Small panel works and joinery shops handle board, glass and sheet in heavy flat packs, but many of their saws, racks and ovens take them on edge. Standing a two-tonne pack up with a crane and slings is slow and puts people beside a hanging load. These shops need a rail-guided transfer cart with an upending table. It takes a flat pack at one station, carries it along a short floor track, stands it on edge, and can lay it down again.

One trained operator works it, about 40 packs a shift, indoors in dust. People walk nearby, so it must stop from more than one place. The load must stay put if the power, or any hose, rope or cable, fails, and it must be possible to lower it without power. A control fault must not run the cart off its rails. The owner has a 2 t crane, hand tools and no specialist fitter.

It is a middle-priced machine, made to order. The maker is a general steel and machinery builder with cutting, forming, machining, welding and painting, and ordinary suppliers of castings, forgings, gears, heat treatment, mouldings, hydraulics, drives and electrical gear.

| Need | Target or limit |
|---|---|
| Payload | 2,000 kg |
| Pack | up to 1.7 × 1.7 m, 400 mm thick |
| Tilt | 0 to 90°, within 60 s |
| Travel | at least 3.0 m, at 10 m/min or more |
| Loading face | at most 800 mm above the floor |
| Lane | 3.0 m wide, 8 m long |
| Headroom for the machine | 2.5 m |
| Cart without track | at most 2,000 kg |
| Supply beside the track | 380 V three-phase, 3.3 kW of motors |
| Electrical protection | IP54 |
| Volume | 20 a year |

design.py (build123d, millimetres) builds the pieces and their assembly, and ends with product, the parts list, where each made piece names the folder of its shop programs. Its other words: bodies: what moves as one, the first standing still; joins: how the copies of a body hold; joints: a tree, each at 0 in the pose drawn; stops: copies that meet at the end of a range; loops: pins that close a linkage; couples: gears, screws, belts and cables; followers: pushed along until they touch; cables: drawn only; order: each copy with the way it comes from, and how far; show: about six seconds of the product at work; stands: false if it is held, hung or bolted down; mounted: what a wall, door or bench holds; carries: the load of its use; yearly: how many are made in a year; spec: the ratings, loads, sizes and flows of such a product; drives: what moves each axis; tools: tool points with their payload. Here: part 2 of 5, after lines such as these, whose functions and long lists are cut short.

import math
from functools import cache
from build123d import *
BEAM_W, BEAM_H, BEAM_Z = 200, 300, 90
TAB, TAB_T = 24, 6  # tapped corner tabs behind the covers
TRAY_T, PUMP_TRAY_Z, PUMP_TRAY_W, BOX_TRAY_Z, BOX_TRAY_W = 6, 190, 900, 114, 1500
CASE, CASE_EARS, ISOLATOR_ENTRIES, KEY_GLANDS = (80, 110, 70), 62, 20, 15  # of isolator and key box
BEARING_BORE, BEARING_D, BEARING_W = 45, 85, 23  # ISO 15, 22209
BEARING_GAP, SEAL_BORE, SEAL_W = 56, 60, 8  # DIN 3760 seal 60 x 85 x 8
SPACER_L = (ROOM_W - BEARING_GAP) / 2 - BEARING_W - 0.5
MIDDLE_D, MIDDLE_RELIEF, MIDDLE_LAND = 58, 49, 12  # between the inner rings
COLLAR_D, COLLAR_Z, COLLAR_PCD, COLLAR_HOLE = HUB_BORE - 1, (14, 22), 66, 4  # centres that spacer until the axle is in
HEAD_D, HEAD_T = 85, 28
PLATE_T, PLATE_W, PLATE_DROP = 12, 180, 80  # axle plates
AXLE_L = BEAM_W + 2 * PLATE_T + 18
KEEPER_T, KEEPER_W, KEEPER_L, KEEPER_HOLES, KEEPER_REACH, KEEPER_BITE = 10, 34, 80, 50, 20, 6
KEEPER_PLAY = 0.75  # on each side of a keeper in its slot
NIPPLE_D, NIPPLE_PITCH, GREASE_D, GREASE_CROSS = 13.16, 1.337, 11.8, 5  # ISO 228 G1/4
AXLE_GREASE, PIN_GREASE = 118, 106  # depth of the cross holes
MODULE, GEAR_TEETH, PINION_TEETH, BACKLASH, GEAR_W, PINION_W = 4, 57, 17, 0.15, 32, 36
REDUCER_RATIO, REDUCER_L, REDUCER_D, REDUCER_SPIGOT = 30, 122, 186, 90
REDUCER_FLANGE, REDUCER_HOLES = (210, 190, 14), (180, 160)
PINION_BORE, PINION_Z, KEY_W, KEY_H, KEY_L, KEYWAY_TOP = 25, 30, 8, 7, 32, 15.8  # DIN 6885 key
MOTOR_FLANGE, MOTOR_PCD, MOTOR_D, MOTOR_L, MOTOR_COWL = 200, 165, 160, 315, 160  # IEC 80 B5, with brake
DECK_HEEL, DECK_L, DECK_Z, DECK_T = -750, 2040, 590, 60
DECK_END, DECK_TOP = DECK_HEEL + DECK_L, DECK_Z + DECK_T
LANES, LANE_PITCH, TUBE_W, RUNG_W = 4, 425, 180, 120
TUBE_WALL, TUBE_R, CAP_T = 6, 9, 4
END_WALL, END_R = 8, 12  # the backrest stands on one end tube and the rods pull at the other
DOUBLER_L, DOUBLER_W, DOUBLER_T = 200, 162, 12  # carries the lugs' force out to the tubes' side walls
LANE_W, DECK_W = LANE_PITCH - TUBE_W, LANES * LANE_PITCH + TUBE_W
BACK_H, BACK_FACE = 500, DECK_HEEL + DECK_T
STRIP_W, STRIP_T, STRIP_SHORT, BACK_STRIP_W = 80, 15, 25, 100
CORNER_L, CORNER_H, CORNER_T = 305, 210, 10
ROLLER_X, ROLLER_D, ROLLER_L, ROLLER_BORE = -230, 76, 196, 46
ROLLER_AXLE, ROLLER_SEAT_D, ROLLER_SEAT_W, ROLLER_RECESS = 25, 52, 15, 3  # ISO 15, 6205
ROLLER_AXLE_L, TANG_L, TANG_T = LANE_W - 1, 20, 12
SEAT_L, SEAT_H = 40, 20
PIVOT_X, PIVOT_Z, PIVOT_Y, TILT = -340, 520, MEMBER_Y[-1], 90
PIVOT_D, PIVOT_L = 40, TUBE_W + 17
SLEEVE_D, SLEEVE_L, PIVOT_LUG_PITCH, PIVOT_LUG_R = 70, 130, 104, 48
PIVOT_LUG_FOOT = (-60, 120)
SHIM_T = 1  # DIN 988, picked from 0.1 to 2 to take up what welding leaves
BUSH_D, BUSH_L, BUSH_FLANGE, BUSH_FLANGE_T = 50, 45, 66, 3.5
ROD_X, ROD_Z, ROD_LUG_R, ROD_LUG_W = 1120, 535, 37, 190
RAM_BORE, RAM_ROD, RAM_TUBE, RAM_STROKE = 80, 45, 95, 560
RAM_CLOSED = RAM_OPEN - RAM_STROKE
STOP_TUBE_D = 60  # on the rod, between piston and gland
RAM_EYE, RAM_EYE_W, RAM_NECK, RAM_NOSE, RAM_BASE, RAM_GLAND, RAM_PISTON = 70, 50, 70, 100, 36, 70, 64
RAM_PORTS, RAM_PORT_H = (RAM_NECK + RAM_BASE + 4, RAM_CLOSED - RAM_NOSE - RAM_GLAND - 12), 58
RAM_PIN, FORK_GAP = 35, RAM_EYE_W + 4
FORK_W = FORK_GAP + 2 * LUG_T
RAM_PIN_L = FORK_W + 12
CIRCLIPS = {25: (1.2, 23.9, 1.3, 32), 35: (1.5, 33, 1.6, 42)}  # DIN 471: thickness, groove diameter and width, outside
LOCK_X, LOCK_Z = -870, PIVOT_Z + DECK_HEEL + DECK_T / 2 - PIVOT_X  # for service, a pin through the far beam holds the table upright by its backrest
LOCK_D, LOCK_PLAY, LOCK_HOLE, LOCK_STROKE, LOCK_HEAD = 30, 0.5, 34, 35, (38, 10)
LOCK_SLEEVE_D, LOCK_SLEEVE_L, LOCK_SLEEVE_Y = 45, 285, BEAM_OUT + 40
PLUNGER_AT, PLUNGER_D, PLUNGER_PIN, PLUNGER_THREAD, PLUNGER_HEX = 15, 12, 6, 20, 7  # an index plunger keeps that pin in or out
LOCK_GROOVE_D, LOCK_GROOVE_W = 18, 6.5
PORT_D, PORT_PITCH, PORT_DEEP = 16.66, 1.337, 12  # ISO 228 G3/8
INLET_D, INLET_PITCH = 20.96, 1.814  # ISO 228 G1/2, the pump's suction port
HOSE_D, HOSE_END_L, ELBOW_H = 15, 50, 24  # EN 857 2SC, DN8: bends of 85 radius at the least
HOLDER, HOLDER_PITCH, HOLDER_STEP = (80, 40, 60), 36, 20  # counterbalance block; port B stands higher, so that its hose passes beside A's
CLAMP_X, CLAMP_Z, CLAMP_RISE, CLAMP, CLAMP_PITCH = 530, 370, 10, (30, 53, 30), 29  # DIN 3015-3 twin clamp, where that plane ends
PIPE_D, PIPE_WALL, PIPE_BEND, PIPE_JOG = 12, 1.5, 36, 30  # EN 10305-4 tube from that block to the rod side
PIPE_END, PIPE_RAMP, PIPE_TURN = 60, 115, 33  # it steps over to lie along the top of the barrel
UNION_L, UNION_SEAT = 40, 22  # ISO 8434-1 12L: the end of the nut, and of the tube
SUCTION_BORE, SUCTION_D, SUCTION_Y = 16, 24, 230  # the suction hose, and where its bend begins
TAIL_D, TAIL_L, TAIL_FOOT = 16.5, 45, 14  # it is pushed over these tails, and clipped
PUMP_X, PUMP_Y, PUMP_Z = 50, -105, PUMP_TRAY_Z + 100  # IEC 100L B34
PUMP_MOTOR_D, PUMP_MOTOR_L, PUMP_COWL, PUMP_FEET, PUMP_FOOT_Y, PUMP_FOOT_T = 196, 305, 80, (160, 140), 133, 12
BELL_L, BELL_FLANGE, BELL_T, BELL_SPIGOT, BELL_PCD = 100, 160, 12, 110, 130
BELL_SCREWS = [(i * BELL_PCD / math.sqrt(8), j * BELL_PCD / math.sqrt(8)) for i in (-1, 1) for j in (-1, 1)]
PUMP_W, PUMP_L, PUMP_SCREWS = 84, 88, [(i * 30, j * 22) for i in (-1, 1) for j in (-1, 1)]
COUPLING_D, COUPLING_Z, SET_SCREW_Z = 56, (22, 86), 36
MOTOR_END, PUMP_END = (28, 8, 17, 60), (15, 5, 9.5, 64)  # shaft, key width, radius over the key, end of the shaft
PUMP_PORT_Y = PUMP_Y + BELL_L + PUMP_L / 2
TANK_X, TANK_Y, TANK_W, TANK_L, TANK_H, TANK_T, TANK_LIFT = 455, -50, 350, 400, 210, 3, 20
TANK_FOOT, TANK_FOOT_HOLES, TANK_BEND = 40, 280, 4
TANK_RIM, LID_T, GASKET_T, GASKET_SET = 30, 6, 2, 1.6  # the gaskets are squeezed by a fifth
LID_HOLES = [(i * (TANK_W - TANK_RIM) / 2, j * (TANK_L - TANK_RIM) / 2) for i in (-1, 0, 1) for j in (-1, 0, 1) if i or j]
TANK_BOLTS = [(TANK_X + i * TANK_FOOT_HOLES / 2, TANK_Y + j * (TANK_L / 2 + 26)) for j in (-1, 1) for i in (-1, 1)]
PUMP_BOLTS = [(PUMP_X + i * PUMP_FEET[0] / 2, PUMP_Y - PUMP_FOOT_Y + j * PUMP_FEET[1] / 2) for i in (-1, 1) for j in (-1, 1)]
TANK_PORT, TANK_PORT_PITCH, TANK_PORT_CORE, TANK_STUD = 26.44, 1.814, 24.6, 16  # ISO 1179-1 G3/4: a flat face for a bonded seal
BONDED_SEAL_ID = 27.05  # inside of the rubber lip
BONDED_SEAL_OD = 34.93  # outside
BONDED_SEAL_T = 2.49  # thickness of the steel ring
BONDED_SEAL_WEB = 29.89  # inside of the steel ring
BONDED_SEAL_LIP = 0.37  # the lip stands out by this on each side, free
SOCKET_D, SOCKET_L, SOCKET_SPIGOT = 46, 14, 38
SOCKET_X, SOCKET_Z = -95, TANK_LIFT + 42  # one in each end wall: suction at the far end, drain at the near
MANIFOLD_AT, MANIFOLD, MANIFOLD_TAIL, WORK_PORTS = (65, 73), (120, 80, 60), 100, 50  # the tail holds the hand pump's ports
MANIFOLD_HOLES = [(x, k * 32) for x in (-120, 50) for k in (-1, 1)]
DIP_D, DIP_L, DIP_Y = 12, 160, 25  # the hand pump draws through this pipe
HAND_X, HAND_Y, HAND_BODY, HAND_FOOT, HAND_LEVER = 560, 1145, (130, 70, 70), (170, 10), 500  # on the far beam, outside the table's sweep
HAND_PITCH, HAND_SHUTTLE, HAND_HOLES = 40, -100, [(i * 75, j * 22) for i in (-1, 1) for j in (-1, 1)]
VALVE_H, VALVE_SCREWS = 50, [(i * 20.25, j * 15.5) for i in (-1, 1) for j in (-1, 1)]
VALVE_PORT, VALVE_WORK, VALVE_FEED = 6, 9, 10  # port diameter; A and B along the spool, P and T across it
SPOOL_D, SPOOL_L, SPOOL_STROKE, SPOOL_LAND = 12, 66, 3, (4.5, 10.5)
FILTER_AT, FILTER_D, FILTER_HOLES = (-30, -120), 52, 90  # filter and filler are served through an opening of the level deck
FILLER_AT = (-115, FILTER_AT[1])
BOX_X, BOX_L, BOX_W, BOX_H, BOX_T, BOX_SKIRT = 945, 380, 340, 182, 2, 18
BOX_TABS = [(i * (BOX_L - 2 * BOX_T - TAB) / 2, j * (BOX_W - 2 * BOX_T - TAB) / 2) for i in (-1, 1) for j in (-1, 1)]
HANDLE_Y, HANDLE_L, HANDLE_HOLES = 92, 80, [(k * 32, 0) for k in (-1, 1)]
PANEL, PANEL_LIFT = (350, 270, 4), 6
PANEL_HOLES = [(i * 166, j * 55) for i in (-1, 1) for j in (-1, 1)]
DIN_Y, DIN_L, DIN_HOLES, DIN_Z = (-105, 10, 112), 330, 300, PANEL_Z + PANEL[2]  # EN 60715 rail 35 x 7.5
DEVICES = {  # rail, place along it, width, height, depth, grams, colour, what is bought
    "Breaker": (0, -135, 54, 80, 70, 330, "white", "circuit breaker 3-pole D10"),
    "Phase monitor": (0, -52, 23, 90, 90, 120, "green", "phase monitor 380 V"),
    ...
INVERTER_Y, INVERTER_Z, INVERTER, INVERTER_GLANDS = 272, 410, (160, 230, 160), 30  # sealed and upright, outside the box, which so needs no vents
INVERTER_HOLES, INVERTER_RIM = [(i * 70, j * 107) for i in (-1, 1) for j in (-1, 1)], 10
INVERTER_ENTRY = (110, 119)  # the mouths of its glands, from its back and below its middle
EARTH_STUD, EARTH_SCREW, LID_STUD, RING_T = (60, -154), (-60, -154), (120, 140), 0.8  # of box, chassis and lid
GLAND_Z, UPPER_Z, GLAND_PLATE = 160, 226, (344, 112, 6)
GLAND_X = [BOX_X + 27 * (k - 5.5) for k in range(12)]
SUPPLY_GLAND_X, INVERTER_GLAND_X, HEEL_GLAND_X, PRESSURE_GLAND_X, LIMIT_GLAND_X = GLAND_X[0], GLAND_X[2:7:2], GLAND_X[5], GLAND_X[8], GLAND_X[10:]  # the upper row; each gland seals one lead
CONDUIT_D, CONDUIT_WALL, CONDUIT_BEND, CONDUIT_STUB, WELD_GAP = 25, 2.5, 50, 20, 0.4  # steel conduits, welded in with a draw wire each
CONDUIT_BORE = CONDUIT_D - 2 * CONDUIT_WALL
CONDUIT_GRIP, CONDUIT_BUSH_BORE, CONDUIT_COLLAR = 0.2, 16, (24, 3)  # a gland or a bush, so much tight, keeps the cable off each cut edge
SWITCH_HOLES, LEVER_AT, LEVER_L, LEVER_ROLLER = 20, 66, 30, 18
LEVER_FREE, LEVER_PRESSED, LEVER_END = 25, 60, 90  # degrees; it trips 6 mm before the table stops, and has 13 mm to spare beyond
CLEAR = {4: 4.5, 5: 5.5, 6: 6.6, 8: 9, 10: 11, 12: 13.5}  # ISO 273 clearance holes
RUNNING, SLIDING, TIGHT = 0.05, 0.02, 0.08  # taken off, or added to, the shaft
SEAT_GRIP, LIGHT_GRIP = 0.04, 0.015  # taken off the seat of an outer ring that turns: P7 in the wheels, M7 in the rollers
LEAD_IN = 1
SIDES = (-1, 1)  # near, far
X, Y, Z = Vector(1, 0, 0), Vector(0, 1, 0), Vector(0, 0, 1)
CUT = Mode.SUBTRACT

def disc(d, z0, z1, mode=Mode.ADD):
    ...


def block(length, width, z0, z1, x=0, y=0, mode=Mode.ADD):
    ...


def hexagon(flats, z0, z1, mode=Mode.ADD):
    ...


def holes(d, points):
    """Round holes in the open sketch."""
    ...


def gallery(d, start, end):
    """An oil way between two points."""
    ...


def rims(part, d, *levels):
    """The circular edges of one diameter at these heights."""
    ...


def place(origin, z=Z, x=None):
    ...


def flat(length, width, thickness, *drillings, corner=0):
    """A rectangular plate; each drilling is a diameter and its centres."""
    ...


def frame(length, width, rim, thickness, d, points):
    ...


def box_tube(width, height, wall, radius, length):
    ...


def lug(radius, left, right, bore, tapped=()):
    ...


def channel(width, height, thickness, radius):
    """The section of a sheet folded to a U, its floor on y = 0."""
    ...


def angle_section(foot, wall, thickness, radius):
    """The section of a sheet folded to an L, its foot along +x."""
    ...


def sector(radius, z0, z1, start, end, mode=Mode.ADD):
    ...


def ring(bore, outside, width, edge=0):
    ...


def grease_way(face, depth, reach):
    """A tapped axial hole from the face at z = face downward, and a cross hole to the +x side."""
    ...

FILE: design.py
AXLE_SLOT = -BEAM_W - 2 * PLATE_T  # the face of the inner pad, from under the head


def make_wheel_axle():
    shank = BEARING_BORE - SLIDING
    with BuildPart() as axle:
        disc(HEAD_D, 0, HEAD_T)
        disc(shank, -AXLE_L, 0)
        chamfer(rims(axle, HEAD_D, HEAD_T) + rims(axle, shank, -AXLE_L), 2)
        block(2 * KEEPER_BITE, HEAD_D, AXLE_SLOT - KEEPER_T - KEEPER_PLAY, AXLE_SLOT + KEEPER_PLAY, x=BEARING_BORE / 2, mode=CUT)
        grease_way(HEAD_T, AXLE_GREASE, BEARING_BORE)
    return axle.part


def make_wheel_spacer():
    return ring(BEARING_BORE + 0.2, SEAL_BORE, SPACER_L, LEAD_IN)


COLLAR_HOLES = [(i * COLLAR_PCD / math.sqrt(8), j * COLLAR_PCD / math.sqrt(8)) for i in SIDES for j in SIDES]


def make_bearing_spacer():
    """Grease comes out of the axle into its relieved bore, and through the cross hole and the collar to the rollers."""
    with BuildPart() as spacer:
        disc(MIDDLE_D, 0, BEARING_GAP)
        disc(COLLAR_D, *COLLAR_Z)
        disc(BEARING_BORE + 0.2, 0, BEARING_GAP, CUT)
        disc(MIDDLE_RELIEF, MIDDLE_LAND, BEARING_GAP, CUT)
        chamfer(rims(spacer, MIDDLE_D, 0, BEARING_GAP) + rims(spacer, COLLAR_D, *COLLAR_Z) + rims(spacer, BEARING_BORE + 0.2, 0, MIDDLE_LAND) + rims(spacer, MIDDLE_RELIEF, BEARING_GAP), LEAD_IN)
        with Locations(place((0, 0, BEARING_GAP / 2), X)):
            disc(GREASE_CROSS, 0, MIDDLE_D, CUT)
        with Locations(*COLLAR_HOLES):
            disc(COLLAR_HOLE, *COLLAR_Z, CUT)
    return spacer.part


def make_keeper_plate():
    return flat(KEEPER_W, KEEPER_L, KEEPER_T, (CLEAR[10], [(KEEPER_REACH - KEEPER_W / 2, k * KEEPER_HOLES / 2) for k in SIDES]), corner=3)


def make_wheel_bearing_inner():
    return ring(BEARING_BORE, 62, BEARING_W)


def make_wheel_bearing_outer():
    """The outer ring with its rollers."""
    with BuildPart() as outer:
        disc(BEARING_D, 0, BEARING_W)
        chamfer(outer.edges().filter_by(GeomType.CIRCLE), LEAD_IN)
        disc(62.1, 0, BEARING_W, CUT)
        disc(74, 0, 2, CUT)
        disc(74, BEARING_W - 2, BEARING_W, CUT)
    return outer.part


def make_wheel_seal():
    with BuildPart() as seal:
        disc(BEARING_D, 0, SEAL_W)
        disc(SEAL_BORE, 0, SEAL_W, CUT)
        add(ring(SEAL_BORE + 5, BEARING_D - 5, SEAL_W - 2), mode=CUT)
    return seal.part


# ================================================================ motors
def motor_housing(d, length, cowl, flange, pcd, box):
    """A finned stator frame behind its flange face on z = 0, with the terminal box toward +y."""
    front, back = -34, cowl - length
    with BuildPart() as housing:
        with BuildSketch(Plane.XY.offset(back)):
            Circle(0.43 * d)
            with PolarLocations(0.45 * d, 30):
                Rectangle(0.09 * d, 4)
        extrude(amount=front - back)
        disc(0.88 * d, front, -11)
        disc(flange, -11, 0)
        disc(0.96 * d, back - 12, back)
        middle = (front + back) / 2
        block(box, 0.3 * d, middle - box / 2, middle + box / 2, y=0.55 * d)
        block(box + 4, 8, middle - box / 2 - 2, middle + box / 2 + 2, y=0.7 * d + 4)
        with Locations(place((0, 0.6 * d, middle), X)):
            disc(20, 0, box / 2 + 16)  # cable gland
        with PolarLocations(pcd / 2, 4, 45):
            disc(16, -18, -11)  # at the flange bolts
        disc(0.5 * d, back + 10, front - 6, CUT)  # stator bore
        disc(25.1, -length, 0, CUT)
    return housing.part


def motor_cowl(d, length, cowl):
    with BuildPart() as hood:
        disc(d, -length, cowl - length)
        fillet(rims(hood, d, -length), 18)
        disc(0.96 * d, 12 - length, cowl - length, CUT)
        disc(0.8 * d, 2 - length, 12 - length, CUT)
        with BuildSketch(Plane.XY.offset(-length)):
            for share in (0.34, 0.27, 0.2, 0.13):
                Circle(d * share + 3)
                Circle(d * share - 3, mode=CUT)
            with PolarLocations(0, 3):
                Rectangle(d, 6, mode=CUT)
        extrude(amount=3, mode=CUT)  # air grille
    return hood.part


def motor_rotor(d, length, cowl, shaft, reach):
    with BuildPart() as rotor:
        disc(25, 16 - length, 0)
        disc(shaft, 0, reach)
        disc(0.5 * d - 1, cowl - length + 12, -42)
        with PolarLocations(0.21 * d, 7):
            block(0.36 * d, 3, 18 - length, 44 - length)  # fan
    return rotor.part


MOTOR_BOX, PUMP_MOTOR_BOX = 84, 104
CARRIER_Z = (-52, -36)


def make_travel_motor():
    return motor_housing(MOTOR_D, MOTOR_L, MOTOR_COWL, MOTOR_FLANGE, MOTOR_PCD, MOTOR_BOX)


def make_travel_cowl():
    return motor_cowl(MOTOR_D, MOTOR_L, MOTOR_COWL)


def make_travel_rotor():
    """Its shaft carries the reducer's sun pinion, and is piloted in the planet carrier."""
    return motor_rotor(MOTOR_D, MOTOR_L, MOTOR_COWL, 19, REDUCER_L + CARRIER_Z[0] + 10)


def make_travel_brake():
    """Spring-applied, on the rear shield under the cowl."""
    face = MOTOR_COWL - MOTOR_L - 12
    with BuildPart() as brake:
        disc(105, face - 6, face)
        disc(82, face - 16, face - 6)
        disc(105, face - 52, face - 16)
        disc(26, face - 52, face, CUT)
    return brake.part


def make_reducer_case():
    length, width, thick = REDUCER_FLANGE
    with BuildPart() as case:
        with BuildSketch(Plane.XY.offset(-thick)):
            RectangleRounded(length, width, 15)
            holes(CLEAR[12], GridLocations(*REDUCER_HOLES, 2, 2).local_locations)
        extrude(amount=thick)
        disc(REDUCER_SPIGOT - SLIDING, 0, PLATE_T - 2)
        chamfer(rims(case, REDUCER_SPIGOT - SLIDING, PLATE_T - 2), LEAD_IN)
        disc(REDUCER_D, -REDUCER_L, -thick)
        disc(MOTOR_FLANGE, -REDUCER_L, 16 - REDUCER_L)
        disc(MOTOR_FLANGE, -70, -58)  # joint of the two stages
        disc(REDUCER_D - 30, 10 - REDUCER_L, CARRIER_Z[1] + 0.5, CUT)
        disc(40, -REDUCER_L, 10 - REDUCER_L, CUT)
        disc(35.05, CARRIER_Z[1], PLATE_T, CUT)
    return case.part


def make_reducer_output():
    """Planet carrier and output shaft."""
    _, groove, groove_w, _ = CIRCLIPS[PINION_BORE]
    end = PINION_Z + PINION_W
    with BuildPart() as shaft:
        disc(140, *CARRIER_Z)
        disc(19.1, CARRIER_Z[0], CARRIER_Z[0] + 10.5, CUT)
        disc(35, CARRIER_Z[1], PINION_Z)
        disc(PINION_BORE - SLIDING, PINION_Z, end + 4)
        chamfer(rims(shaft, PINION_BORE - SLIDING, end + 4), LEAD_IN / 2)
        with Locations((0, 0, end)):
            add(ring(groove, 30, groove_w), mode=CUT)
        with Locations(KEY_AT):
            add(make_pinion_key(), mode=CUT)
    return shaft.part


KEY_AT = place((PINION_BORE / 2 - 4, 0, PINION_Z + PINION_W / 2), X, Z)


@cache
def make_pinion_key():
    with BuildPart() as key:
        with BuildSketch():
            SlotOverall(KEY_L, KEY_W)
        extrude(amount=KEY_H)
    return key.part


def make_pump_motor():
    with BuildPart() as motor:
        add(motor_housing(PUMP_MOTOR_D, PUMP_MOTOR_L, PUMP_COWL, BELL_FLANGE, BELL_PCD, PUMP_MOTOR_BOX))
        add(ring(40, BELL_SPIGOT - SLIDING, 3.5, 0.5))
        with Locations(*BELL_SCREWS):
            disc(8, -16, 0, CUT)
        sole = PUMP_TRAY_Z - PUMP_Z
        for k in SIDES:
            block(52, PUMP_FOOT_T, -PUMP_FOOT_Y - 86, -PUMP_FOOT_Y + 86, x=k * (PUMP_FEET[0] / 2 - 8), y=sole + PUMP_FOOT_T / 2)
            block(14, 34, -PUMP_FOOT_Y - 86, -PUMP_FOOT_Y + 86, x=k * (PUMP_FEET[0] / 2 - 27), y=sole + 20)
        with Locations(*[place((x - PUMP_X, sole, y - PUMP_Y), Y) for x, y in PUMP_BOLTS]):
            disc(12, 0, PUMP_FOOT_T, CUT)
    return motor.part


def make_pump_cowl():
    return motor_cowl(PUMP_MOTOR_D, PUMP_MOTOR_L, PUMP_COWL)

def make_pump_rotor():
    shaft, key, over, end = MOTOR_END
    with BuildPart() as rotor:
        add(motor_rotor(PUMP_MOTOR_D, PUMP_MOTOR_L, PUMP_COWL, shaft, end))
        block(over, key, 10, end - 5, x=over / 2)
    return rotor.part


def make_bell_housing():
    seat, flange = BELL_SPIGOT / 2, BELL_FLANGE / 2
    with BuildPart() as bell:
        with BuildSketch(Plane.XZ):
            Polygon((seat, 0), (flange, 0), (flange, BELL_T), (56, BELL_T), (50, BELL_L), (16, BELL_L), (16, BELL_L - BELL_T), (43, BELL_L - BELL_T), (48, 4), (seat, 4), align=None)
        revolve(axis=Axis.Z)
        with Locations(*BELL_SCREWS):
            disc(CLEAR[8], 0, BELL_T, CUT)
        with Locations(*PUMP_SCREWS):
            disc(8, BELL_L - BELL_T - 4, BELL_L, CUT)
    return bell.part


def make_pump_coupling():
    with BuildPart() as coupling:
        disc(COUPLING_D, *COUPLING_Z)
        with Locations((0, 0, MOTOR_END[3] - 2)):
            add(ring(COUPLING_D - 6, COUPLING_D + 1, 8), mode=CUT)  # the spider between the jaws
        for (shaft, key, over, end), face in zip((MOTOR_END, PUMP_END), COUPLING_Z):
            disc(shaft, face, end, CUT)
            block(over + 0.3, key, face, end, x=(over + 0.3) / 2, mode=CUT)
        with Locations(place((0, 0, SET_SCREW_Z), X)):
            disc(6, 0, COUPLING_D, CUT)
    return coupling.part


def make_pump_shaft():
    d, key, over, end = PUMP_END
    middle = BELL_L + PUMP_L / 2
    with BuildPart() as shaft:
        disc(d, end, BELL_L + PUMP_L - 15)
        block(over, key, end + 2, end + 22, x=over / 2)
        disc(34, middle - 7, middle + 7)  # driving gear
    return shaft.part


def make_gear_pump():
    middle = BELL_L + PUMP_L / 2
    with BuildPart() as pump:
        with BuildSketch(Plane.XY.offset(BELL_L)):
            with Locations((0, -14)):
                RectangleRounded(PUMP_W, 104, 20)
        extrude(amount=PUMP_L)
        disc(15.05, BELL_L, BELL_L + PUMP_L - 14, CUT)
        disc(34.1, middle - 7.1, middle + 7.1, CUT)
        with Locations(*PUMP_SCREWS):
            disc(CLEAR[8], BELL_L, BELL_L + PUMP_L, CUT)
        for k, d in zip(SIDES, (INLET_D, PORT_D)):
            with Locations(place((k * PUMP_W / 2, 0, middle), X * k)):
                disc(d, -PORT_DEEP - 2, 0, CUT)
                disc(11, -PUMP_W / 2 + 12, 0, CUT)
    return pump.part


# ================================================================ table weldment
LONG_TUBE_L, END_TUBE_L, UPRIGHT_L = DECK_L - 2 * TUBE_W, DECK_W - 2 * CAP_T, BACK_H - CAP_T
DECK_STRIP_L, BACK_STRIP_L = DECK_L - DECK_T - STRIP_T - STRIP_SHORT, BACK_H - STRIP_SHORT


def make_long_tube():
    return box_tube(TUBE_W, DECK_T, TUBE_WALL, TUBE_R, LONG_TUBE_L)


def make_end_tube():
    return box_tube(TUBE_W, DECK_T, END_WALL, END_R, END_TUBE_L)


def make_rung():
    return box_tube(RUNG_W, DECK_T, TUBE_WALL, TUBE_R, LANE_W)


def make_upright():
    return box_tube(TUBE_W, DECK_T, TUBE_WALL, TUBE_R, UPRIGHT_L)


LOCK_EYE = (TUBE_W / 2, 0, PIVOT_Z + PIVOT_X - LOCK_X - DECK_TOP)


def make_lock_upright():
    with BuildPart() as upright:
        add(make_upright())
        with Locations(place(LOCK_EYE, -X)):
            disc(LOCK_HOLE, 0, TUBE_WALL, CUT)
    return upright.part


def make_lintel():
    return box_tube(TUBE_W, DECK_T, TUBE_WALL, TUBE_R, LANE_W)


def make_tube_cap():
    return flat(TUBE_W, DECK_T, CAP_T, corner=END_R)


def make_backrest_cap():
    return flat(DECK_W, DECK_T, CAP_T, corner=TUBE_R)


def make_deck_strip():
    return flat(STRIP_W, STRIP_T, DECK_STRIP_L)


def make_backrest_strip():
    return flat(BACK_STRIP_W, STRIP_T, BACK_STRIP_L)


def make_corner_plate():
    with BuildPart() as plate:
        with BuildSketch() as outline:
            Rectangle(CORNER_L, DECK_T, align=Align.MIN)
            Rectangle(DECK_T, CORNER_H, align=Align.MIN)
            fillet(outline.vertices(), 5)
        extrude(amount=CORNER_T)
    return plate.part


def make_pivot_lug():
    return lug(PIVOT_LUG_R, *[(x, DECK_Z - DOUBLER_T - PIVOT_Z) for x in reversed(PIVOT_LUG_FOOT)], SLEEVE_D)


def make_rod_lug():
    return lug(ROD_LUG_R, *[(k * ROD_LUG_W / 2, DECK_Z - DOUBLER_T - ROD_Z) for k in (1, -1)], RAM_PIN)


def make_pivot_sleeve():
    with BuildPart() as sleeve:
        disc(SLEEVE_D - 0.2, 0, SLEEVE_L)
        disc(BUSH_D, 0, SLEEVE_L, CUT)
        chamfer(sleeve.edges().filter_by(GeomType.CIRCLE), LEAD_IN)
    return sleeve.part


def make_roller_seat():
    return flat(SEAT_L, TANG_L, SEAT_H, (8, [(0, 0)]))


# ================================================================ tilt joint and rollers
PIVOT_SLOT = TUBE_W + 1 - PIVOT_L  # the inner cheek's face, from the pin's inner end


def make_pivot_bush():
    """Its bore is turned larger by what pressing in closes it."""
    with BuildPart() as bush:
        disc(BUSH_FLANGE, 0, BUSH_FLANGE_T)
        disc(BUSH_D + TIGHT, -BUSH_L, 0)
        disc(PIVOT_D + TIGHT, -BUSH_L, BUSH_FLANGE_T, CUT)
        chamfer(rims(bush, BUSH_D + TIGHT, -BUSH_L) + rims(bush, PIVOT_D + TIGHT, -BUSH_L, BUSH_FLANGE_T), LEAD_IN)
    return bush.part


def make_pivot_shim():
    return ring(PIVOT_D + 0.1, 50, SHIM_T)


def make_pivot_pin():
    with BuildPart() as pin:
        disc(PIVOT_D - RUNNING, -PIVOT_L, 0)
        chamfer(pin.edges().filter_by(GeomType.CIRCLE), 2)
        block(2 * KEEPER_BITE, PIVOT_D, PIVOT_SLOT - KEEPER_PLAY, PIVOT_SLOT + KEEPER_T + KEEPER_PLAY, x=PIVOT_D / 2, mode=CUT)
        grease_way(0, PIN_GREASE, PIVOT_D)
    return pin.part


LOCK_L, LOCK_LEAD_IN = LOCK_SLEEVE_L + LOCK_STROKE, 4
LOCK_GROOVES = [-PLUNGER_AT - LOCK_GROOVE_W / 2 - out for out in (0, LOCK_STROKE)]


def make_lock_pin():
    """The underside of its head on z = 0; the plunger drops into one groove with the pin in, and into the other with it out."""
    shank = LOCK_D - LOCK_PLAY
    with BuildPart() as pin:
        disc(LOCK_HEAD[0], 0, LOCK_HEAD[1])
        disc(shank, -LOCK_L, 0)
        chamfer(rims(pin, LOCK_HEAD[0], LOCK_HEAD[1]), 2)
        chamfer(rims(pin, shank, -LOCK_L), LOCK_LEAD_IN)
        with Locations(*[(0, 0, z) for z in LOCK_GROOVES]):
            add(ring(LOCK_GROOVE_D, LOCK_D, LOCK_GROOVE_W), mode=CUT)
    return pin.part


def make_plunger_body():
    with BuildPart() as body:
        disc(PLUNGER_D, -PLUNGER_THREAD, 0)
        hexagon(14, 0, PLUNGER_HEX)
        disc(PLUNGER_PIN + 0.06, -PLUNGER_THREAD, PLUNGER_HEX, CUT)
    return body.part


def make_plunger_knob():
    """With its pin, which stands out by its own diameter."""
    with BuildPart() as knob:
        disc(PLUNGER_PIN, -PLUNGER_THREAD - PLUNGER_PIN, PLUNGER_HEX)
        disc(15, PLUNGER_HEX, PLUNGER_HEX + 13)
        disc(25, PLUNGER_HEX + 13, PLUNGER_HEX + 24)
        fillet(rims(knob, 25, PLUNGER_HEX + 24), 6)
    return knob.part


def make_plunger_nut():
    with BuildPart() as body:
        hexagon(18, 0, 6)
        disc(PLUNGER_D, 0, 6, CUT)
    return body.part


def grooved_pin(d, play, length, grip):
    """A pin about z = 0 with a circlip groove at each end of its grip."""
    _, groove, groove_w, _ = CIRCLIPS[d]
    with BuildPart() as pin:
        disc(d - play, -length / 2, length / 2)
        chamfer(pin.edges().filter_by(GeomType.CIRCLE), LEAD_IN)
        with Locations((0, 0, grip / 2), (0, 0, -grip / 2 - groove_w)):
            add(ring(groove, d + 1, groove_w), mode=CUT)
    return pin.part


RAM_PIN_GRIP, ROLLER_GRIP = FORK_W + 1, ROLLER_L - 2 * ROLLER_RECESS + 0.4


def make_cylinder_pin():
    return grooved_pin(RAM_PIN, 2 * RUNNING, RAM_PIN_L, RAM_PIN_GRIP)


def make_roller_axle():
    with BuildPart() as axle:
        add(grooved_pin(ROLLER_AXLE, SLIDING, ROLLER_AXLE_L, ROLLER_GRIP))
        for end in SIDES:
            for k in SIDES:
                block(ROLLER_AXLE, ROLLER_AXLE, end * (LANE_W / 2 - TANG_L - 1), end * LANE_W, x=k * (ROLLER_AXLE + TANG_T) / 2, mode=CUT)
            with Locations(place((0, 0, end * (LANE_W - TANG_L) / 2), X)):
                disc(CLEAR[8], -TANG_T, TANG_T, CUT)
    return axle.part


def make_roller():
    seat, depth = ROLLER_SEAT_D - LIGHT_GRIP, ROLLER_SEAT_W + ROLLER_RECESS
    with BuildPart() as roller:
        disc(ROLLER_D, -ROLLER_L / 2, ROLLER_L / 2)
        disc(ROLLER_BORE, -ROLLER_L / 2, ROLLER_L / 2, CUT)
        for end in SIDES:
            disc(seat, end * (ROLLER_L / 2 - depth), end * ROLLER_L / 2, CUT)
        chamfer([edge for d in (ROLLER_D, seat) for edge in rims(roller, d, -ROLLER_L / 2, ROLLER_L / 2)], LEAD_IN)
    return roller.part


def make_roller_bearing_inner():
    return ring(ROLLER_AXLE, 33.6, ROLLER_SEAT_W)


def make_roller_bearing_outer():
    return ring(33.7, ROLLER_SEAT_D, ROLLER_SEAT_W, 0.3)


# ================================================================ hydraulics
def ram_eye(z, reach):
    with Locations(place((0, 0, z), Y)):
        disc(RAM_EYE, -RAM_EYE_W / 2, RAM_EYE_W / 2)
    block(0.8 * RAM_EYE, RAM_EYE_W, z, z + reach)
    with Locations(place((0, 0, z), Y)):
        disc(RAM_PIN, -RAM_EYE_W, RAM_EYE_W, CUT)


def make_cylinder_barrel():
    """Along z from its anchor pin, ports toward +y. Its cushion slows the last 25 mm of the stroke: 7 degrees before the table is upright."""
    nose = RAM_CLOSED - RAM_NOSE
    with BuildPart() as barrel:
        disc(RAM_TUBE, RAM_NECK, nose)
        chamfer(barrel.edges().filter_by(GeomType.CIRCLE), 2)
        with Locations((0, 0, nose - 14)):
            add(ring(RAM_TUBE - 2, RAM_TUBE + 2, 1.5), mode=CUT)  # joint of the screwed gland
        with Locations(*[place((0, RAM_PORT_H, z), Y) for z in RAM_PORTS]):
            disc(30, -20, 0)
            disc(PORT_D, -PORT_DEEP - 2, 0, CUT)
            disc(8, -22, 0, CUT)
        with Locations(place((0, RAM_TUBE / 2, nose - RAM_GLAND / 2), Y)):
            hexagon(13, -2, 7)  # the cushion's needle
        disc(RAM_BORE, RAM_NECK + RAM_BASE, nose - RAM_GLAND, CUT)
        disc(RAM_ROD + RUNNING, nose - RAM_GLAND, nose, CUT)
        ram_eye(0, RAM_NECK)
    return barrel.part


def make_cylinder_rod():
    """Along z, about its eye; the stop tube meets the gland at the end of the stroke."""
    tail = RAM_NECK + RAM_BASE - RAM_CLOSED
    with BuildPart() as rod:
        disc(RAM_BORE - RUNNING, tail, tail + RAM_PISTON)
        disc(STOP_TUBE_D, tail, -RAM_NOSE - RAM_GLAND - RAM_STROKE)
        disc(RAM_ROD, tail, -40)
        ram_eye(0, -42)
    return rod.part


def port(origin, way):
    with Locations(place(origin, way)):
        disc(PORT_D, -PORT_DEEP - 2, 0, CUT)


HOLDER_PORTS = [place((0, k * HOLDER_PITCH / 2, HOLDER[1] + step), Z, X) for k, step in ((1, 0), (-1, HOLDER_STEP))] + [place((0, HOLDER[0] / 2, ELBOW_H), Y, X)]  # A, B and the rod side
SENSE_PORT = place((HOLDER[2] / 2, 0, HOLDER[1] / 2), X, Y)  # reads the rod side


def make_holding_valve():
    """Dual counterbalance valve on a banjo bolt; +y points to the rod end."""
    length, height, width = HOLDER
    with BuildPart() as valve:
        block(width, length, 0, height)
        disc(PORT_D, -PORT_DEEP, 0)
        disc(8, -PORT_DEEP, 10, CUT)
        for k in SIDES:
            with Locations(place((k * 15, -length / 2, height / 2), -Y)):
                disc(22, 0, 18)  # setting cartridges
            with Locations(place((-width / 2, k * length / 4, height / 2), -X)):
                hexagon(10, 0, 6)  # bleed screws, for the cap side and the rod side
                disc(6, 6, 12)
        with Locations(HOLDER_PORTS[1]):
            disc(28, -HOLDER_STEP, 0)
        for mouth, d in (*[(mouth, PORT_D) for mouth in HOLDER_PORTS], (SENSE_PORT, NIPPLE_D)):
            with Locations(mouth):
                disc(d, -PORT_DEEP - 2, 0, CUT)
    return valve.part


PRESSURE_SWITCH_L = 50


def make_pressure_switch():
    with BuildPart() as switch:
        disc(NIPPLE_D, -PORT_DEEP, 0)
        hexagon(22, 0, 10)
        disc(22, 10, PRESSURE_SWITCH_L - 10)
        disc(12, PRESSURE_SWITCH_L - 10, PRESSURE_SWITCH_L)
    return switch.part


def make_gauge_plug():
    with BuildPart() as plug:
        disc(NIPPLE_D, -PORT_DEEP, 0)
        hexagon(19, 0, 8)
    return plug.part


HAND_PORTS = [place((k * HAND_PITCH, -HAND_BODY[1] / 2, HAND_BODY[2] / 2), -Y, X) for k in (-1, 0, 1)]  # tank, B and A
HAND_PIVOT = (HAND_BODY[0] / 2 - 10, 0, HAND_BODY[2] + 35)


def make_hand_pump():
    """Ports toward -y; the knob on the other side chooses up, off or down."""
    length, width, height = HAND_BODY
    with BuildPart() as pump:
        block(HAND_FOOT[0], width, 0, HAND_FOOT[1])
        block(length, width, 0, height)
        with Locations((HAND_PIVOT[0] - 30, 0)):
            disc(20, height, HAND_PIVOT[2] - 10)  # ram
        for k in SIDES:
            block(20, 8, height, HAND_PIVOT[2] + 10, x=HAND_PIVOT[0], y=k * 14.2)
        with Locations(place(HAND_PIVOT, Y)):
            disc(10, -20, 20)
        with Locations(place((0, width / 2, height / 2), Y, X)):
            disc(30, 0, 8)
            block(50, 10, 8, 20)
        with Locations(*HAND_PORTS):
            disc(PORT_D, -PORT_DEEP - 2, 0, CUT)
        with Locations(*HAND_HOLES):
            disc(CLEAR[8], 0, HAND_FOOT[1], CUT)
    return pump.part


def make_hand_lever():
    """Along z from its pin; it lies down on the ram, and its swing is left out"""
    with BuildPart() as lever:
        block(20, 20, -10, 90)
        disc(20, 90, HAND_LEVER)
        disc(26, HAND_LEVER - 110, HAND_LEVER)  # grip
        disc(16, 90, HAND_LEVER - 3, CUT)
        with Locations(place((0, 0, 0), X)):
            disc(10.1, -10, 10, CUT)
    return lever.part


def make_hose_end():
    with BuildPart() as end:
        hexagon(22, 0, 14)
        disc(PORT_D, -PORT_DEEP, 0)
        disc(22, 14, HOSE_END_L)
        disc(9, -PORT_DEEP, HOSE_END_L, CUT)
    return end.part


def make_hose_elbow():
    """The hose leaves toward +x."""
    with BuildPart() as elbow:
        hexagon(22, 0, 10)
        disc(PORT_D, -PORT_DEEP, 0)
        block(20, 20, 10, ELBOW_H + 10)
        with Locations(place((0, 0, ELBOW_H), X)):
            disc(22, 10, HOSE_END_L)
            disc(9, -4, HOSE_END_L, CUT)
        disc(9, -PORT_DEEP, ELBOW_H, CUT)
    return elbow.part


def make_pipe_union():
    with BuildPart() as union:
        hexagon(22, 0, 10)
        disc(PORT_D, -PORT_DEEP, 0)
        disc(18, 10, UNION_L - 15)
        hexagon(22, UNION_L - 15, UNION_L)
        disc(PIPE_D, UNION_SEAT, UNION_L, CUT)
        disc(9, -PORT_DEEP, UNION_L, CUT)
    return union.part


def make_pipe_banjo():
    """The tube leaves toward +x."""
    with BuildPart() as banjo:
        disc(PORT_D, -PORT_DEEP, 0)
        block(24, 24, 0, ELBOW_H + 12)
        hexagon(22, ELBOW_H + 12, ELBOW_H + 20)
        with Locations(place((0, 0, ELBOW_H), X)):
            disc(18, 10, UNION_L - 15)
            hexagon(22, UNION_L - 15, UNION_L)
            disc(PIPE_D, UNION_SEAT, UNION_L, CUT)
            disc(9, -4, UNION_L, CUT)
        disc(9, -PORT_DEEP, ELBOW_H, CUT)
    return banjo.part


PIPE_START = RAM_PORTS[0] + HOLDER[0] / 2 + UNION_SEAT
PIPE_STEP_L = 2 * PIPE_BEND * math.sin(math.radians(PIPE_JOG)) + PIPE_RAMP * math.cos(math.radians(PIPE_JOG))
PIPE_MIDDLE = RAM_PORTS[1] - UNION_SEAT - PIPE_START - 2 * (PIPE_END + PIPE_STEP_L)
PIPE_RUNS = [(PIPE_END, -1), (PIPE_RAMP, 1), (PIPE_MIDDLE, 1), (PIPE_RAMP, -1), (PIPE_END, 0)]  # each straight, and the hand of the bend after it


def make_rod_pipe():
    """Along y, stepping over toward +x and back."""
    with BuildPart() as pipe:
        with BuildLine() as path:
            here, way = Vector(0, 0), Vector(0, 1)
            for length, hand in PIPE_RUNS:
                here = Line(here, here + way * length) @ 1
                if hand:
                    bend = JernArc(here, way, PIPE_BEND, hand * PIPE_JOG)
                    here, way = bend @ 1, bend % 1
        with BuildSketch(Plane.XZ):
            Circle(PIPE_D / 2)
            Circle(PIPE_D / 2 - PIPE_WALL, mode=CUT)
        sweep(path=path.line)
    return pipe.part


def make_hose_clamp():
    """Two halves under a cover plate; the hoses run along x."""
    length, width, height = CLAMP
    with BuildPart() as clamp:
        block(length, width, 0, height)
        block(length, width - 2, height, height + 2)
        with Locations(*[place((0, k * CLAMP_PITCH / 2, height / 2), X) for k in SIDES]):
            disc(HOSE_D, -length, length, CUT)
        disc(CLEAR[8], 0, height + 2, CUT)
    return clamp.part


def make_suction_elbow():
    """Its tail points toward +x."""
    with BuildPart() as elbow:
        hexagon(27, 0, 10)
        disc(INLET_D, -PORT_DEEP, 0)
        block(24, 24, 10, ELBOW_H + 12)
        with Locations(place((0, 0, ELBOW_H), X)):
            disc(TAIL_D, 10, TAIL_L)
            disc(13, -5, TAIL_L, CUT)
        disc(13, -PORT_DEEP, ELBOW_H, CUT)
    return elbow.part


SUCTION_ENDS = [Vector(PUMP_X + PUMP_W / 2 + ELBOW_H, PUMP_PORT_Y + TAIL_FOOT, PUMP_Z),
                Vector(TANK_X + SOCKET_X, TANK_Y + TANK_L / 2 + SOCKET_L + BONDED_SEAL_T + TAIL_FOOT, PUMP_TRAY_Z + SOCKET_Z)]  # at the pump and at the tank
SUCTION_SPAN = Vector(SUCTION_ENDS[1].X - SUCTION_ENDS[0].X, 0, SUCTION_ENDS[1].Z - SUCTION_ENDS[0].Z)


def make_suction_hose():
    """A U, so that both ends push on from the same side."""
    radius = SUCTION_SPAN.length / 2
    pump, tank = ((k * radius, end.Y - SUCTION_Y) for k, end in zip(SIDES, SUCTION_ENDS))
    with BuildPart() as hose:
        with BuildLine() as path:
            Line(pump, (-radius, 0))
            ThreePointArc((-radius, 0), (0, radius), (radius, 0))
            Line((radius, 0), tank)
        with BuildSketch(Plane((*pump, 0), z_dir=Y)):
            Circle(SUCTION_D / 2)
            Circle(SUCTION_BORE / 2, mode=CUT)
        sweep(path=path.line)
    return hose.part


def make_hose_clip():
    with BuildPart() as clip:
        disc(SUCTION_D + 1.6, 0, 9)
        with Locations(place((SUCTION_D / 2 + 4.2, 0, 4.5), Y)):
            disc(8, -8, 8)
            hexagon(7, 8, 13)
        disc(SUCTION_D, 0, 9, CUT)
    return clip.part


TANK_SHELL_L = TANK_L - 2 * TANK_T


def make_tank_shell():
    section = channel(TANK_W, TANK_H, TANK_T, TANK_BEND)
    with BuildPart() as shell:
        extrude(Plane.XZ * section, TANK_SHELL_L / 2, both=True)
    return shell.part


def make_tank_end():
    """An end wall with a foot folded outward, toward +y."""
    section = angle_section(TANK_T + TANK_FOOT, TANK_LIFT + TANK_H, TANK_T, TANK_BEND)
    with BuildPart() as wall:
        extrude(Plane.YZ * section, TANK_W / 2, both=True)
        with Locations(place((SOCKET_X, 0, SOCKET_Z), Y)):
            disc(SOCKET_SPIGOT + 0.4, 0, TANK_T, CUT)
        with Locations(*[(x - TANK_X, y - TANK_Y - TANK_SHELL_L / 2) for x, y in TANK_BOLTS[2:]]):
            disc(CLEAR[10], 0, TANK_T, CUT)
    return wall.part


def make_tank_rim():
    return frame(TANK_W, TANK_L, TANK_RIM, LID_T, 6, LID_HOLES)


def make_tank_gasket():
    return frame(TANK_W, TANK_L, TANK_RIM, GASKET_T, CLEAR[6], LID_HOLES)


DIP_AT = (HAND_SHUTTLE - HAND_PITCH, DIP_Y)
*MANIFOLD_SCREWS, DIP_HOLE = [(MANIFOLD_AT[0] + x, MANIFOLD_AT[1] + y) for x, y in (*MANIFOLD_HOLES, DIP_AT)]
FILTER_SCREWS = [(FILTER_AT[0] + k * FILTER_HOLES / 2, FILTER_AT[1]) for k in SIDES]


def make_tank_lid():
    return flat(TANK_W, TANK_L, LID_T, (CLEAR[6], LID_HOLES), (6, MANIFOLD_SCREWS + FILTER_SCREWS), (FILTER_D + 1, [FILTER_AT]), (DIP_D + 1, [DIP_HOLE]), (SOCKET_SPIGOT + 0.4, [FILLER_AT]), corner=2)


def make_tank_socket():
    with BuildPart() as socket:
        disc(SOCKET_D, 0, SOCKET_L)
        disc(SOCKET_SPIGOT, -TANK_T, 0)
        chamfer(rims(socket, SOCKET_D, SOCKET_L) + rims(socket, SOCKET_SPIGOT, -TANK_T), LEAD_IN)
        disc(TANK_PORT, -TANK_T, SOCKET_L, CUT)
    return socket.part


def make_bonded_seal_ring():
    with BuildPart() as ring:
        with BuildSketch():
            Circle(BONDED_SEAL_OD / 2)
            Circle(BONDED_SEAL_WEB / 2, mode=Mode.SUBTRACT)
        extrude(amount=BONDED_SEAL_T)
    return ring.part


def make_bonded_seal_lip():
    r, w = BONDED_SEAL_ID / 2, BONDED_SEAL_WEB / 2 - 0.01
    with BuildPart() as lip:
        with BuildSketch(Plane.XZ):  # highest near the bore, sloping to the steel
            Polygon((r, 0.3 * BONDED_SEAL_T), (r + 0.25 * (w - r), -BONDED_SEAL_LIP), (r + 0.5 * (w - r), -BONDED_SEAL_LIP), (w, 0), (w, BONDED_SEAL_T), (r + 0.5 * (w - r), BONDED_SEAL_T + BONDED_SEAL_LIP), (r + 0.25 * (w - r), BONDED_SEAL_T + BONDED_SEAL_LIP), (r, 0.7 * BONDED_SEAL_T), align=None)
        revolve(axis=Axis.Z)
    return lip.part


def tank_stud():
    """A G3/4 stud, and the collar that bears on its seal."""
    disc(TANK_PORT, -TANK_STUD, 0)
    disc(BONDED_SEAL_OD + 1, 0, 3)


def make_drain_plug():
    with BuildPart() as plug:
        tank_stud()
        hexagon(30, 3, 12)
    return plug.part


def make_suction_strainer():
    with BuildPart() as strainer:
        tank_stud()
        hexagon(30, 3, 12)
        disc(TAIL_D, 12, TAIL_L)
        disc(24, -140, -TANK_STUD)
        disc(13, -136, TAIL_L, CUT)
        with Locations(*[place((0, 0, -35 - 20 * k), X) for k in range(5)]):
            disc(10, -15, 15, CUT)
    return strainer.part


def make_filler_breather():
    with BuildPart() as filler:
        disc(48, 10, 42)
        fillet(rims(filler, 48, 42), 6)
        disc(34, 3, 10)
        tank_stud()
        disc(18, -TANK_STUD, 30, CUT)
        disc(4, -150, 30)  # dipstick
    return filler.part


FILTER_HEAD = 32


def make_return_filter():
    with BuildPart() as housing:
        with BuildSketch():
            SlotOverall(FILTER_HOLES + 20, 30)
            holes(CLEAR[6], [(k * FILTER_HOLES / 2, 0) for k in SIDES])
        extrude(amount=6)
        block(2 * FILTER_HEAD, 2 * FILTER_HEAD, 0, 48)
        disc(56, 48, 62)
        disc(FILTER_D, -140, 0)
        disc(FILTER_D - 16, -140, 42, CUT)
        port((0, -FILTER_HEAD, MANIFOLD[2] / 2), -Y)
        gallery(11, (0, -FILTER_HEAD, MANIFOLD[2] / 2), (0, 0, MANIFOLD[2] / 2))
    return housing.part


MANIFOLD_PORTS = [place((i * WORK_PORTS / 2, side * MANIFOLD[1] / 2, MANIFOLD[2] / 2), Y * side, X) for side in SIDES for i in SIDES]
SHUTTLE_PORTS = [place((HAND_SHUTTLE + k * HAND_PITCH, MANIFOLD[1] / 2, MANIFOLD[2] / 2), Y, X) for k in (-1, 0, 1)]  # the hand pump's tank line, B and A
PRESSURE_PORT = place((-MANIFOLD[0] / 2 - MANIFOLD_TAIL, 16, MANIFOLD[2] / 2), -X, Y)
GAUGE_PORT = place((-MANIFOLD[0] / 2 - MANIFOLD_TAIL, -18, MANIFOLD[2] / 2), -X, -Y)
RETURN_PORT = place((MANIFOLD[0] / 2 + 20, 0, MANIFOLD[2] / 2), X, Y)


def make_manifold():
    """ISO 4401 size 03 face, two relief cartridges and a check valve in the return; an O-ring round the dip pipe seals on the lid.
    A shuttle valve in A and one in B let either pump work the cylinders; their galleries are left out"""
    with BuildPart() as manifold:
        block(MANIFOLD[0] + MANIFOLD_TAIL, MANIFOLD[1], 0, MANIFOLD[2], x=-MANIFOLD_TAIL / 2)
        with Locations(*[mouth * place((0, 0, -MANIFOLD[1]), -Z) for mouth in SHUTTLE_PORTS[1:]]):
            hexagon(19, 0, 10)  # shuttle valves
        with Locations(DIP_AT):
            disc(DIP_D, -DIP_L, 0)
            disc(DIP_D - 4, -DIP_L, MANIFOLD[2] / 2, CUT)
        with Locations(RETURN_PORT):
            disc(28, -20, 0)
        with Locations(place((MANIFOLD[0] / 2, 27, MANIFOLD[2] / 2), X), place((0, MANIFOLD[1] / 2, MANIFOLD[2] / 2), Y)):
            disc(18, 0, 40)  # relief valves, of the pump and of the lifting line
        with Locations(*MANIFOLD_PORTS, *SHUTTLE_PORTS, PRESSURE_PORT, RETURN_PORT):
            disc(PORT_D, -PORT_DEEP - 2, 0, CUT)
        top, middle, low, work = MANIFOLD[2], MANIFOLD[2] / 2, 14, WORK_PORTS / 2
        for k in SIDES:
            gallery(9, (k * work, -30, middle), (k * work, 30, middle))  # A and B
            gallery(7, (k * work, 0, middle), (k * 5, 0, middle))
            gallery(VALVE_PORT, (k * VALVE_WORK, 0, middle), (k * VALVE_WORK, 0, top))
            y = -k * VALVE_FEED
            gallery(VALVE_PORT, (0, y, low), (0, y, top))  # P and T
            gallery(8, (-k * 5, y, low), (k * 45, y, low))
            gallery(VALVE_PORT, (k * 40, y, low), (k * 40, y, middle))
            gallery(8, (k * 40, -23, middle), (k * 40, 23, middle))
        for mouth in (PRESSURE_PORT, GAUGE_PORT, RETURN_PORT):
            gallery(7, mouth.position, (math.copysign(40, mouth.position.X), mouth.position.Y, middle))
        with Locations(GAUGE_PORT):
            disc(NIPPLE_D, -PORT_DEEP - 2, 0, CUT)
        with Locations(*VALVE_SCREWS):
            disc(5, MANIFOLD[2] - 14, MANIFOLD[2], CUT)
        with Locations(*MANIFOLD_HOLES):
            disc(CLEAR[6], 0, MANIFOLD[2], CUT)
    return manifold.part


COIL_X, PLUG_TOP = 66, 70

def make_direction_valve():
    with BuildPart() as valve:
        block(72, 46, 0, VALVE_H)
        with Locations(place((0, 0, VALVE_H / 2), X)):
            disc(44, -96, 96)
            disc(26, -106, 106)
        with Locations(*VALVE_SCREWS):
            disc(CLEAR[5], 0, VALVE_H, CUT)
        middle, bridge, end = VALVE_H / 2, VALVE_H - 10, SPOOL_L / 2 + SPOOL_STROKE
        gallery(SPOOL_D, (-end, 0, middle), (end, 0, middle))
        gallery(7, (-21, 0, bridge), (21, 0, bridge))
        for k, level in zip(SIDES, (bridge, middle)):
            gallery(VALVE_PORT, (k * VALVE_WORK, 0, 0), (k * VALVE_WORK, 0, middle))
            gallery(VALVE_PORT, (k * 17, 0, middle), (k * 17, 0, bridge))
            gallery(VALVE_PORT, (0, k * VALVE_FEED, 0), (0, k * VALVE_FEED, level + 4))
            gallery(5, (0, k * VALVE_FEED, level), (0, 0, level))
        for k in SIDES:
            block(28, 28, 40, PLUG_TOP, x=k * COIL_X)  # EN 175301-803 plugs
    return valve.part


def make_valve_spool():
    """In the middle it shuts P and opens A and B to the tank, so that the counterbalance valves lose their pilot pressure and close."""
    with BuildPart() as spool:
        disc(SPOOL_D / 2, -SPOOL_L / 2, SPOOL_L / 2)
        for k in SIDES:
            disc(SPOOL_D - SLIDING, k * SPOOL_LAND[0], k * SPOOL_LAND[1])
            disc(SPOOL_D - SLIDING, k * (SPOOL_L / 2 - 9), k * SPOOL_L / 2)
    return spool.part


def make_pressure_gauge():
    with BuildPart() as gauge:
        disc(NIPPLE_D, -PORT_DEEP, 0)
        block(14, 14, 0, 26)
        with Locations(place((0, 0, 52), X)):
            disc(54, -12, 12)
            disc(48, 10, 12, CUT)
    return gauge.part


# ================================================================ electrics
BOX_SHELL_L = BOX_L - 2 * BOX_T
GLAND_SLOT = (GLAND_PLATE[0] - 16, GLAND_PLATE[1] - 20)
BOX_LID_L, BOX_LID_W = BOX_L + 2 * BOX_T + 4, BOX_W + 2 * BOX_T + 4
GLAND_PLATE_Z = (GLAND_Z + UPPER_Z) / 2
BOX_GLANDS = [(x, GLAND_Z) for x in GLAND_X] + [(x, UPPER_Z) for x in (*INVERTER_GLAND_X, HEEL_GLAND_X, PRESSURE_GLAND_X, *LIMIT_GLAND_X)]
GLAND_HOLES, SUPPLY_GLAND_HOLE = [(x - BOX_X, z - GLAND_PLATE_Z) for x, z in BOX_GLANDS], (SUPPLY_GLAND_X - BOX_X, UPPER_Z - GLAND_PLATE_Z)
LID_HANDLE_HOLES = [(x, -HANDLE_Y) for x, _ in HANDLE_HOLES]
DIN_SCREWS = [(k * DIN_HOLES / 2, y) for y in DIN_Y for k in SIDES]


def make_box_shell():
    section = channel(BOX_W, BOX_H, BOX_T, BOX_T)
    with BuildPart() as shell:
        extrude(Plane.YZ * section, BOX_SHELL_L / 2, both=True)
        with Locations(*PANEL_HOLES, EARTH_SCREW):
            disc(CLEAR[6], 0, BOX_T, CUT)
        with Locations(EARTH_STUD):
            disc(6, 0, BOX_T, CUT)
        with BuildSketch(Plane.XZ.offset(-BOX_W / 2)), Locations((0, GLAND_PLATE_Z - BOX_TRAY_Z)):
            RectangleRounded(*GLAND_SLOT, 5)
        extrude(amount=BOX_T, mode=CUT)
    return shell.part


def make_box_end():
    with BuildPart() as wall:
        with BuildSketch() as outline:
            Rectangle(BOX_W, BOX_H, align=(Align.CENTER, Align.MIN))
            fillet(outline.vertices().group_by(Axis.Y)[0], 2 * BOX_T)
        extrude(amount=BOX_T)
    return wall.part


def make_box_lid():
    """A shallow pan, drawn with its skirt upward."""
    bend = 2 * BOX_T
    with BuildPart() as lid:
        for plane, width, length in ((Plane.XZ, BOX_LID_L, BOX_LID_W), (Plane.YZ, BOX_LID_W, BOX_LID_L)):
            extrude(plane * channel(width, BOX_SKIRT, BOX_T, BOX_T), length / 2 - bend - 1, both=True)
        with Locations(*BOX_TABS):
            disc(CLEAR[6], 0, BOX_T, CUT)
        with Locations(*LID_HANDLE_HOLES):
            disc(CLEAR[4], 0, BOX_T, CUT)
        with Locations(LID_STUD):
            disc(6, 0, BOX_T, CUT)
    return lid.part


def make_lid_handle():
    with BuildPart() as handle:
        block(HANDLE_L, 16, 0, 12)
        fillet(handle.edges().filter_by(Axis.Y).group_by(Axis.Z)[-1], 5)
        block(HANDLE_L - 32, 16, 0, 8, mode=CUT)
        with Locations(*HANDLE_HOLES):
            disc(4, 0, 8, CUT)
    return handle.part


def make_box_gasket():
    with BuildPart() as gasket:
        with BuildSketch():
            Rectangle(BOX_L, BOX_W)
            Rectangle(BOX_L - 16, BOX_W - 16, mode=CUT)
            with Locations(*BOX_TABS):
                Rectangle(TAB, TAB)
            holes(CLEAR[6], BOX_TABS)
        extrude(amount=GASKET_T)
    return gasket.part


def make_gland_plate():
    return flat(*GLAND_PLATE, (16, GLAND_HOLES), (20, [SUPPLY_GLAND_HOLE]), corner=3)


def make_mounting_panel():
    return flat(*PANEL, (CLEAR[6], PANEL_HOLES), (4, DIN_SCREWS), corner=5)


def make_panel_spacer():
    return ring(6.4, 14, PANEL_LIFT)


def make_din_rail():
    with BuildPart() as rail:
        block(DIN_L, 27, 0, 7.5)
        block(DIN_L, 35, 6.5, 7.5)
        block(DIN_L, 25, 1, 7.5, mode=CUT)
        with GridLocations(DIN_HOLES, 1, 2, 1):
            disc(CLEAR[4], 0, 1, CUT)
    return rail.part


def terminals(name):
    width, height, depth = DEVICES[name][2:5]
    count = max(2, width // 9)
    return [((k - (count - 1) / 2) * width / count, row * (height - 12) / 2, depth - 18) for row in SIDES for k in range(count)]


@cache
def make_device(name):
    """Switchgear that clips on the rail: a stepped case with terminal pockets."""
    width, height, depth = DEVICES[name][2:5]
    with BuildPart() as case:
        block(width, height, 2, depth - 14)
        block(width, min(45, height - 24), 2, depth)
        block(width, 33, 0, 7.5, mode=CUT)
        block(width, 35, 6.5, 7.5, mode=CUT)
        with Locations(*terminals(name)):
            disc(6.4, 0, 18, CUT)
    return case.part


def gland(thread, flats, bore):
    with BuildPart() as body:
        hexagon(flats, 0, 5)
        disc(flats, 5, 24)
        fillet(rims(body, flats, 24), 4)
        disc(thread, -8, 0)
        disc(bore, -8, 24, CUT)
    return body.part


def make_cable_gland():
    return gland(16, 20, 10)


def make_supply_gland():
    return gland(20, 24, 13)


def make_conduit_gland():
    """The tube ends on z = 0."""
    with BuildPart() as body:
        disc(CONDUIT_D + 8, -16, 4)
        disc(24, 4, 22)
        fillet(rims(body, 24, 22), 4)
        disc(CONDUIT_D - CONDUIT_GRIP, -16, 0, CUT)
        disc(13, 0, 22, CUT)
    return body.part


def make_conduit_bush():
    """Its collar lies on z = 0; the shank is slit, and springs into the bore."""
    collar_d, collar_t = CONDUIT_COLLAR
    with BuildPart() as bush:
        disc(CONDUIT_BORE + CONDUIT_GRIP, -8, 0)
        disc(collar_d, 0, collar_t)
        disc(CONDUIT_BUSH_BORE, -8, collar_t, CUT)
        fillet(rims(bush, CONDUIT_BUSH_BORE, collar_t), 2)
        block(collar_d, 1, -8, 0, mode=CUT)
    return bush.part


def make_limit_switch():
    """Its head points toward +y; a vane on the lever's shaft ends its swing."""
    with BuildPart() as switch:
        block(30, 70, 0, 30, y=20)
        block(22, 22, 4, 30, y=LEVER_AT)
        with Locations(place((0, 0, 15), Y)):
            disc(16, -30, -15)
        with Locations((0, LEVER_AT)):
            disc(8.1, 12, 30, CUT)
            sector(9, 17.9, 24.1, LEVER_FREE - 10, LEVER_END + 10, CUT)
        with GridLocations(SWITCH_HOLES, 1, 2, 1):
            disc(CLEAR[4], 0, 30, CUT)
    return switch.part


def make_switch_lever():
    """Along y from its shaft."""
    with BuildPart() as lever:
        with BuildSketch(Plane.XY.offset(31)), Locations((0, LEVER_L / 2)):
            SlotCenterToCenter(LEVER_L, 12, rotation=90)
        extrude(amount=5)
        disc(8, 13, 31)
        sector(8.5, 18, 24, -10, 10)
        with Locations((0, LEVER_L)):
            disc(LEVER_ROLLER, 36, 43)
    return lever.part


def make_inverter():
    """Its back on z = 0, its fins along y, its glands toward -y."""
    width, height, depth = INVERTER
    case = height - 40
    with BuildPart() as inverter:
        block(width, height, 0, 4)
        with GridLocations(11, 1, 11, 1):
            block(3, height, 4, 60)
        with BuildSketch(Plane.XY.offset(60)):
            RectangleRounded(width, case, 12)
        extrude(amount=depth - 60)
        block(70, 50, depth - 1, depth, y=40, mode=CUT)  # keypad
        with Locations(*[place((k * INVERTER_GLANDS, -case / 2, INVERTER_ENTRY[0]), -Y) for k in (-1, 0, 1)]):
            disc(20, 0, INVERTER_ENTRY[1] - case / 2)
        with Locations(*INVERTER_HOLES):
            disc(CLEAR[5], 0, 4, CUT)
    return inverter.part


ISOLATOR_TERMINALS, KEY_TERMINALS = 25, 34  # below its middle; from its back


def wall_case():
    """A hollow case with an ear at each end, its back on z = 0 and +y downward."""
    width, height, depth = CASE
    with BuildSketch() as outline:
        RectangleRounded(width, height, 6)
    extrude(outline.sketch, depth)
    block(20, 2 * CASE_EARS + 14, 0, 3)
    block(width - 6, height - 6, 3, depth - 3, mode=CUT)
    with GridLocations(1, 2 * CASE_EARS, 1, 2):
        disc(CLEAR[4], 0, 3, CUT)


def make_isolator():
    """In a case of its own, with two sealed conduit entries underneath."""
    with BuildPart() as isolator:
        wall_case()
        block(54, 2 * ISOLATOR_TERMINALS, 16, CASE[2] - 3)  # the switch
        with Locations(*[place((k * ISOLATOR_ENTRIES, CASE[1] / 2, CASE[2] / 2), Y) for k in SIDES]):
            disc(CONDUIT_D + 5, -3, 16)
            disc(CONDUIT_D + WELD_GAP, 0, 16, CUT)
            disc(CONDUIT_BORE, -3, 0, CUT)
    return isolator.part


*POST_KEYS, SELECTOR_AT = [(i * 18, j * 34, CASE[2]) for j in (-1, 0, 1) for i in SIDES]  # forward, back, up, down, reset


def make_key_box():
    """Its back is cut out for the glands in the post."""
    with BuildPart() as case:
        wall_case()
        block(66, 96, KEY_TERMINALS, CASE[2] - 3)  # contact blocks
        block(2 * KEY_GLANDS + 25, 25, 0, 3, mode=CUT)
    return case.part


def make_post_key():
    return make_pendant_key()


def make_key_selector():
    with BuildPart() as selector:
        disc(28, 0, 12)
        block(2, 20, 12, 22)
    return selector.part
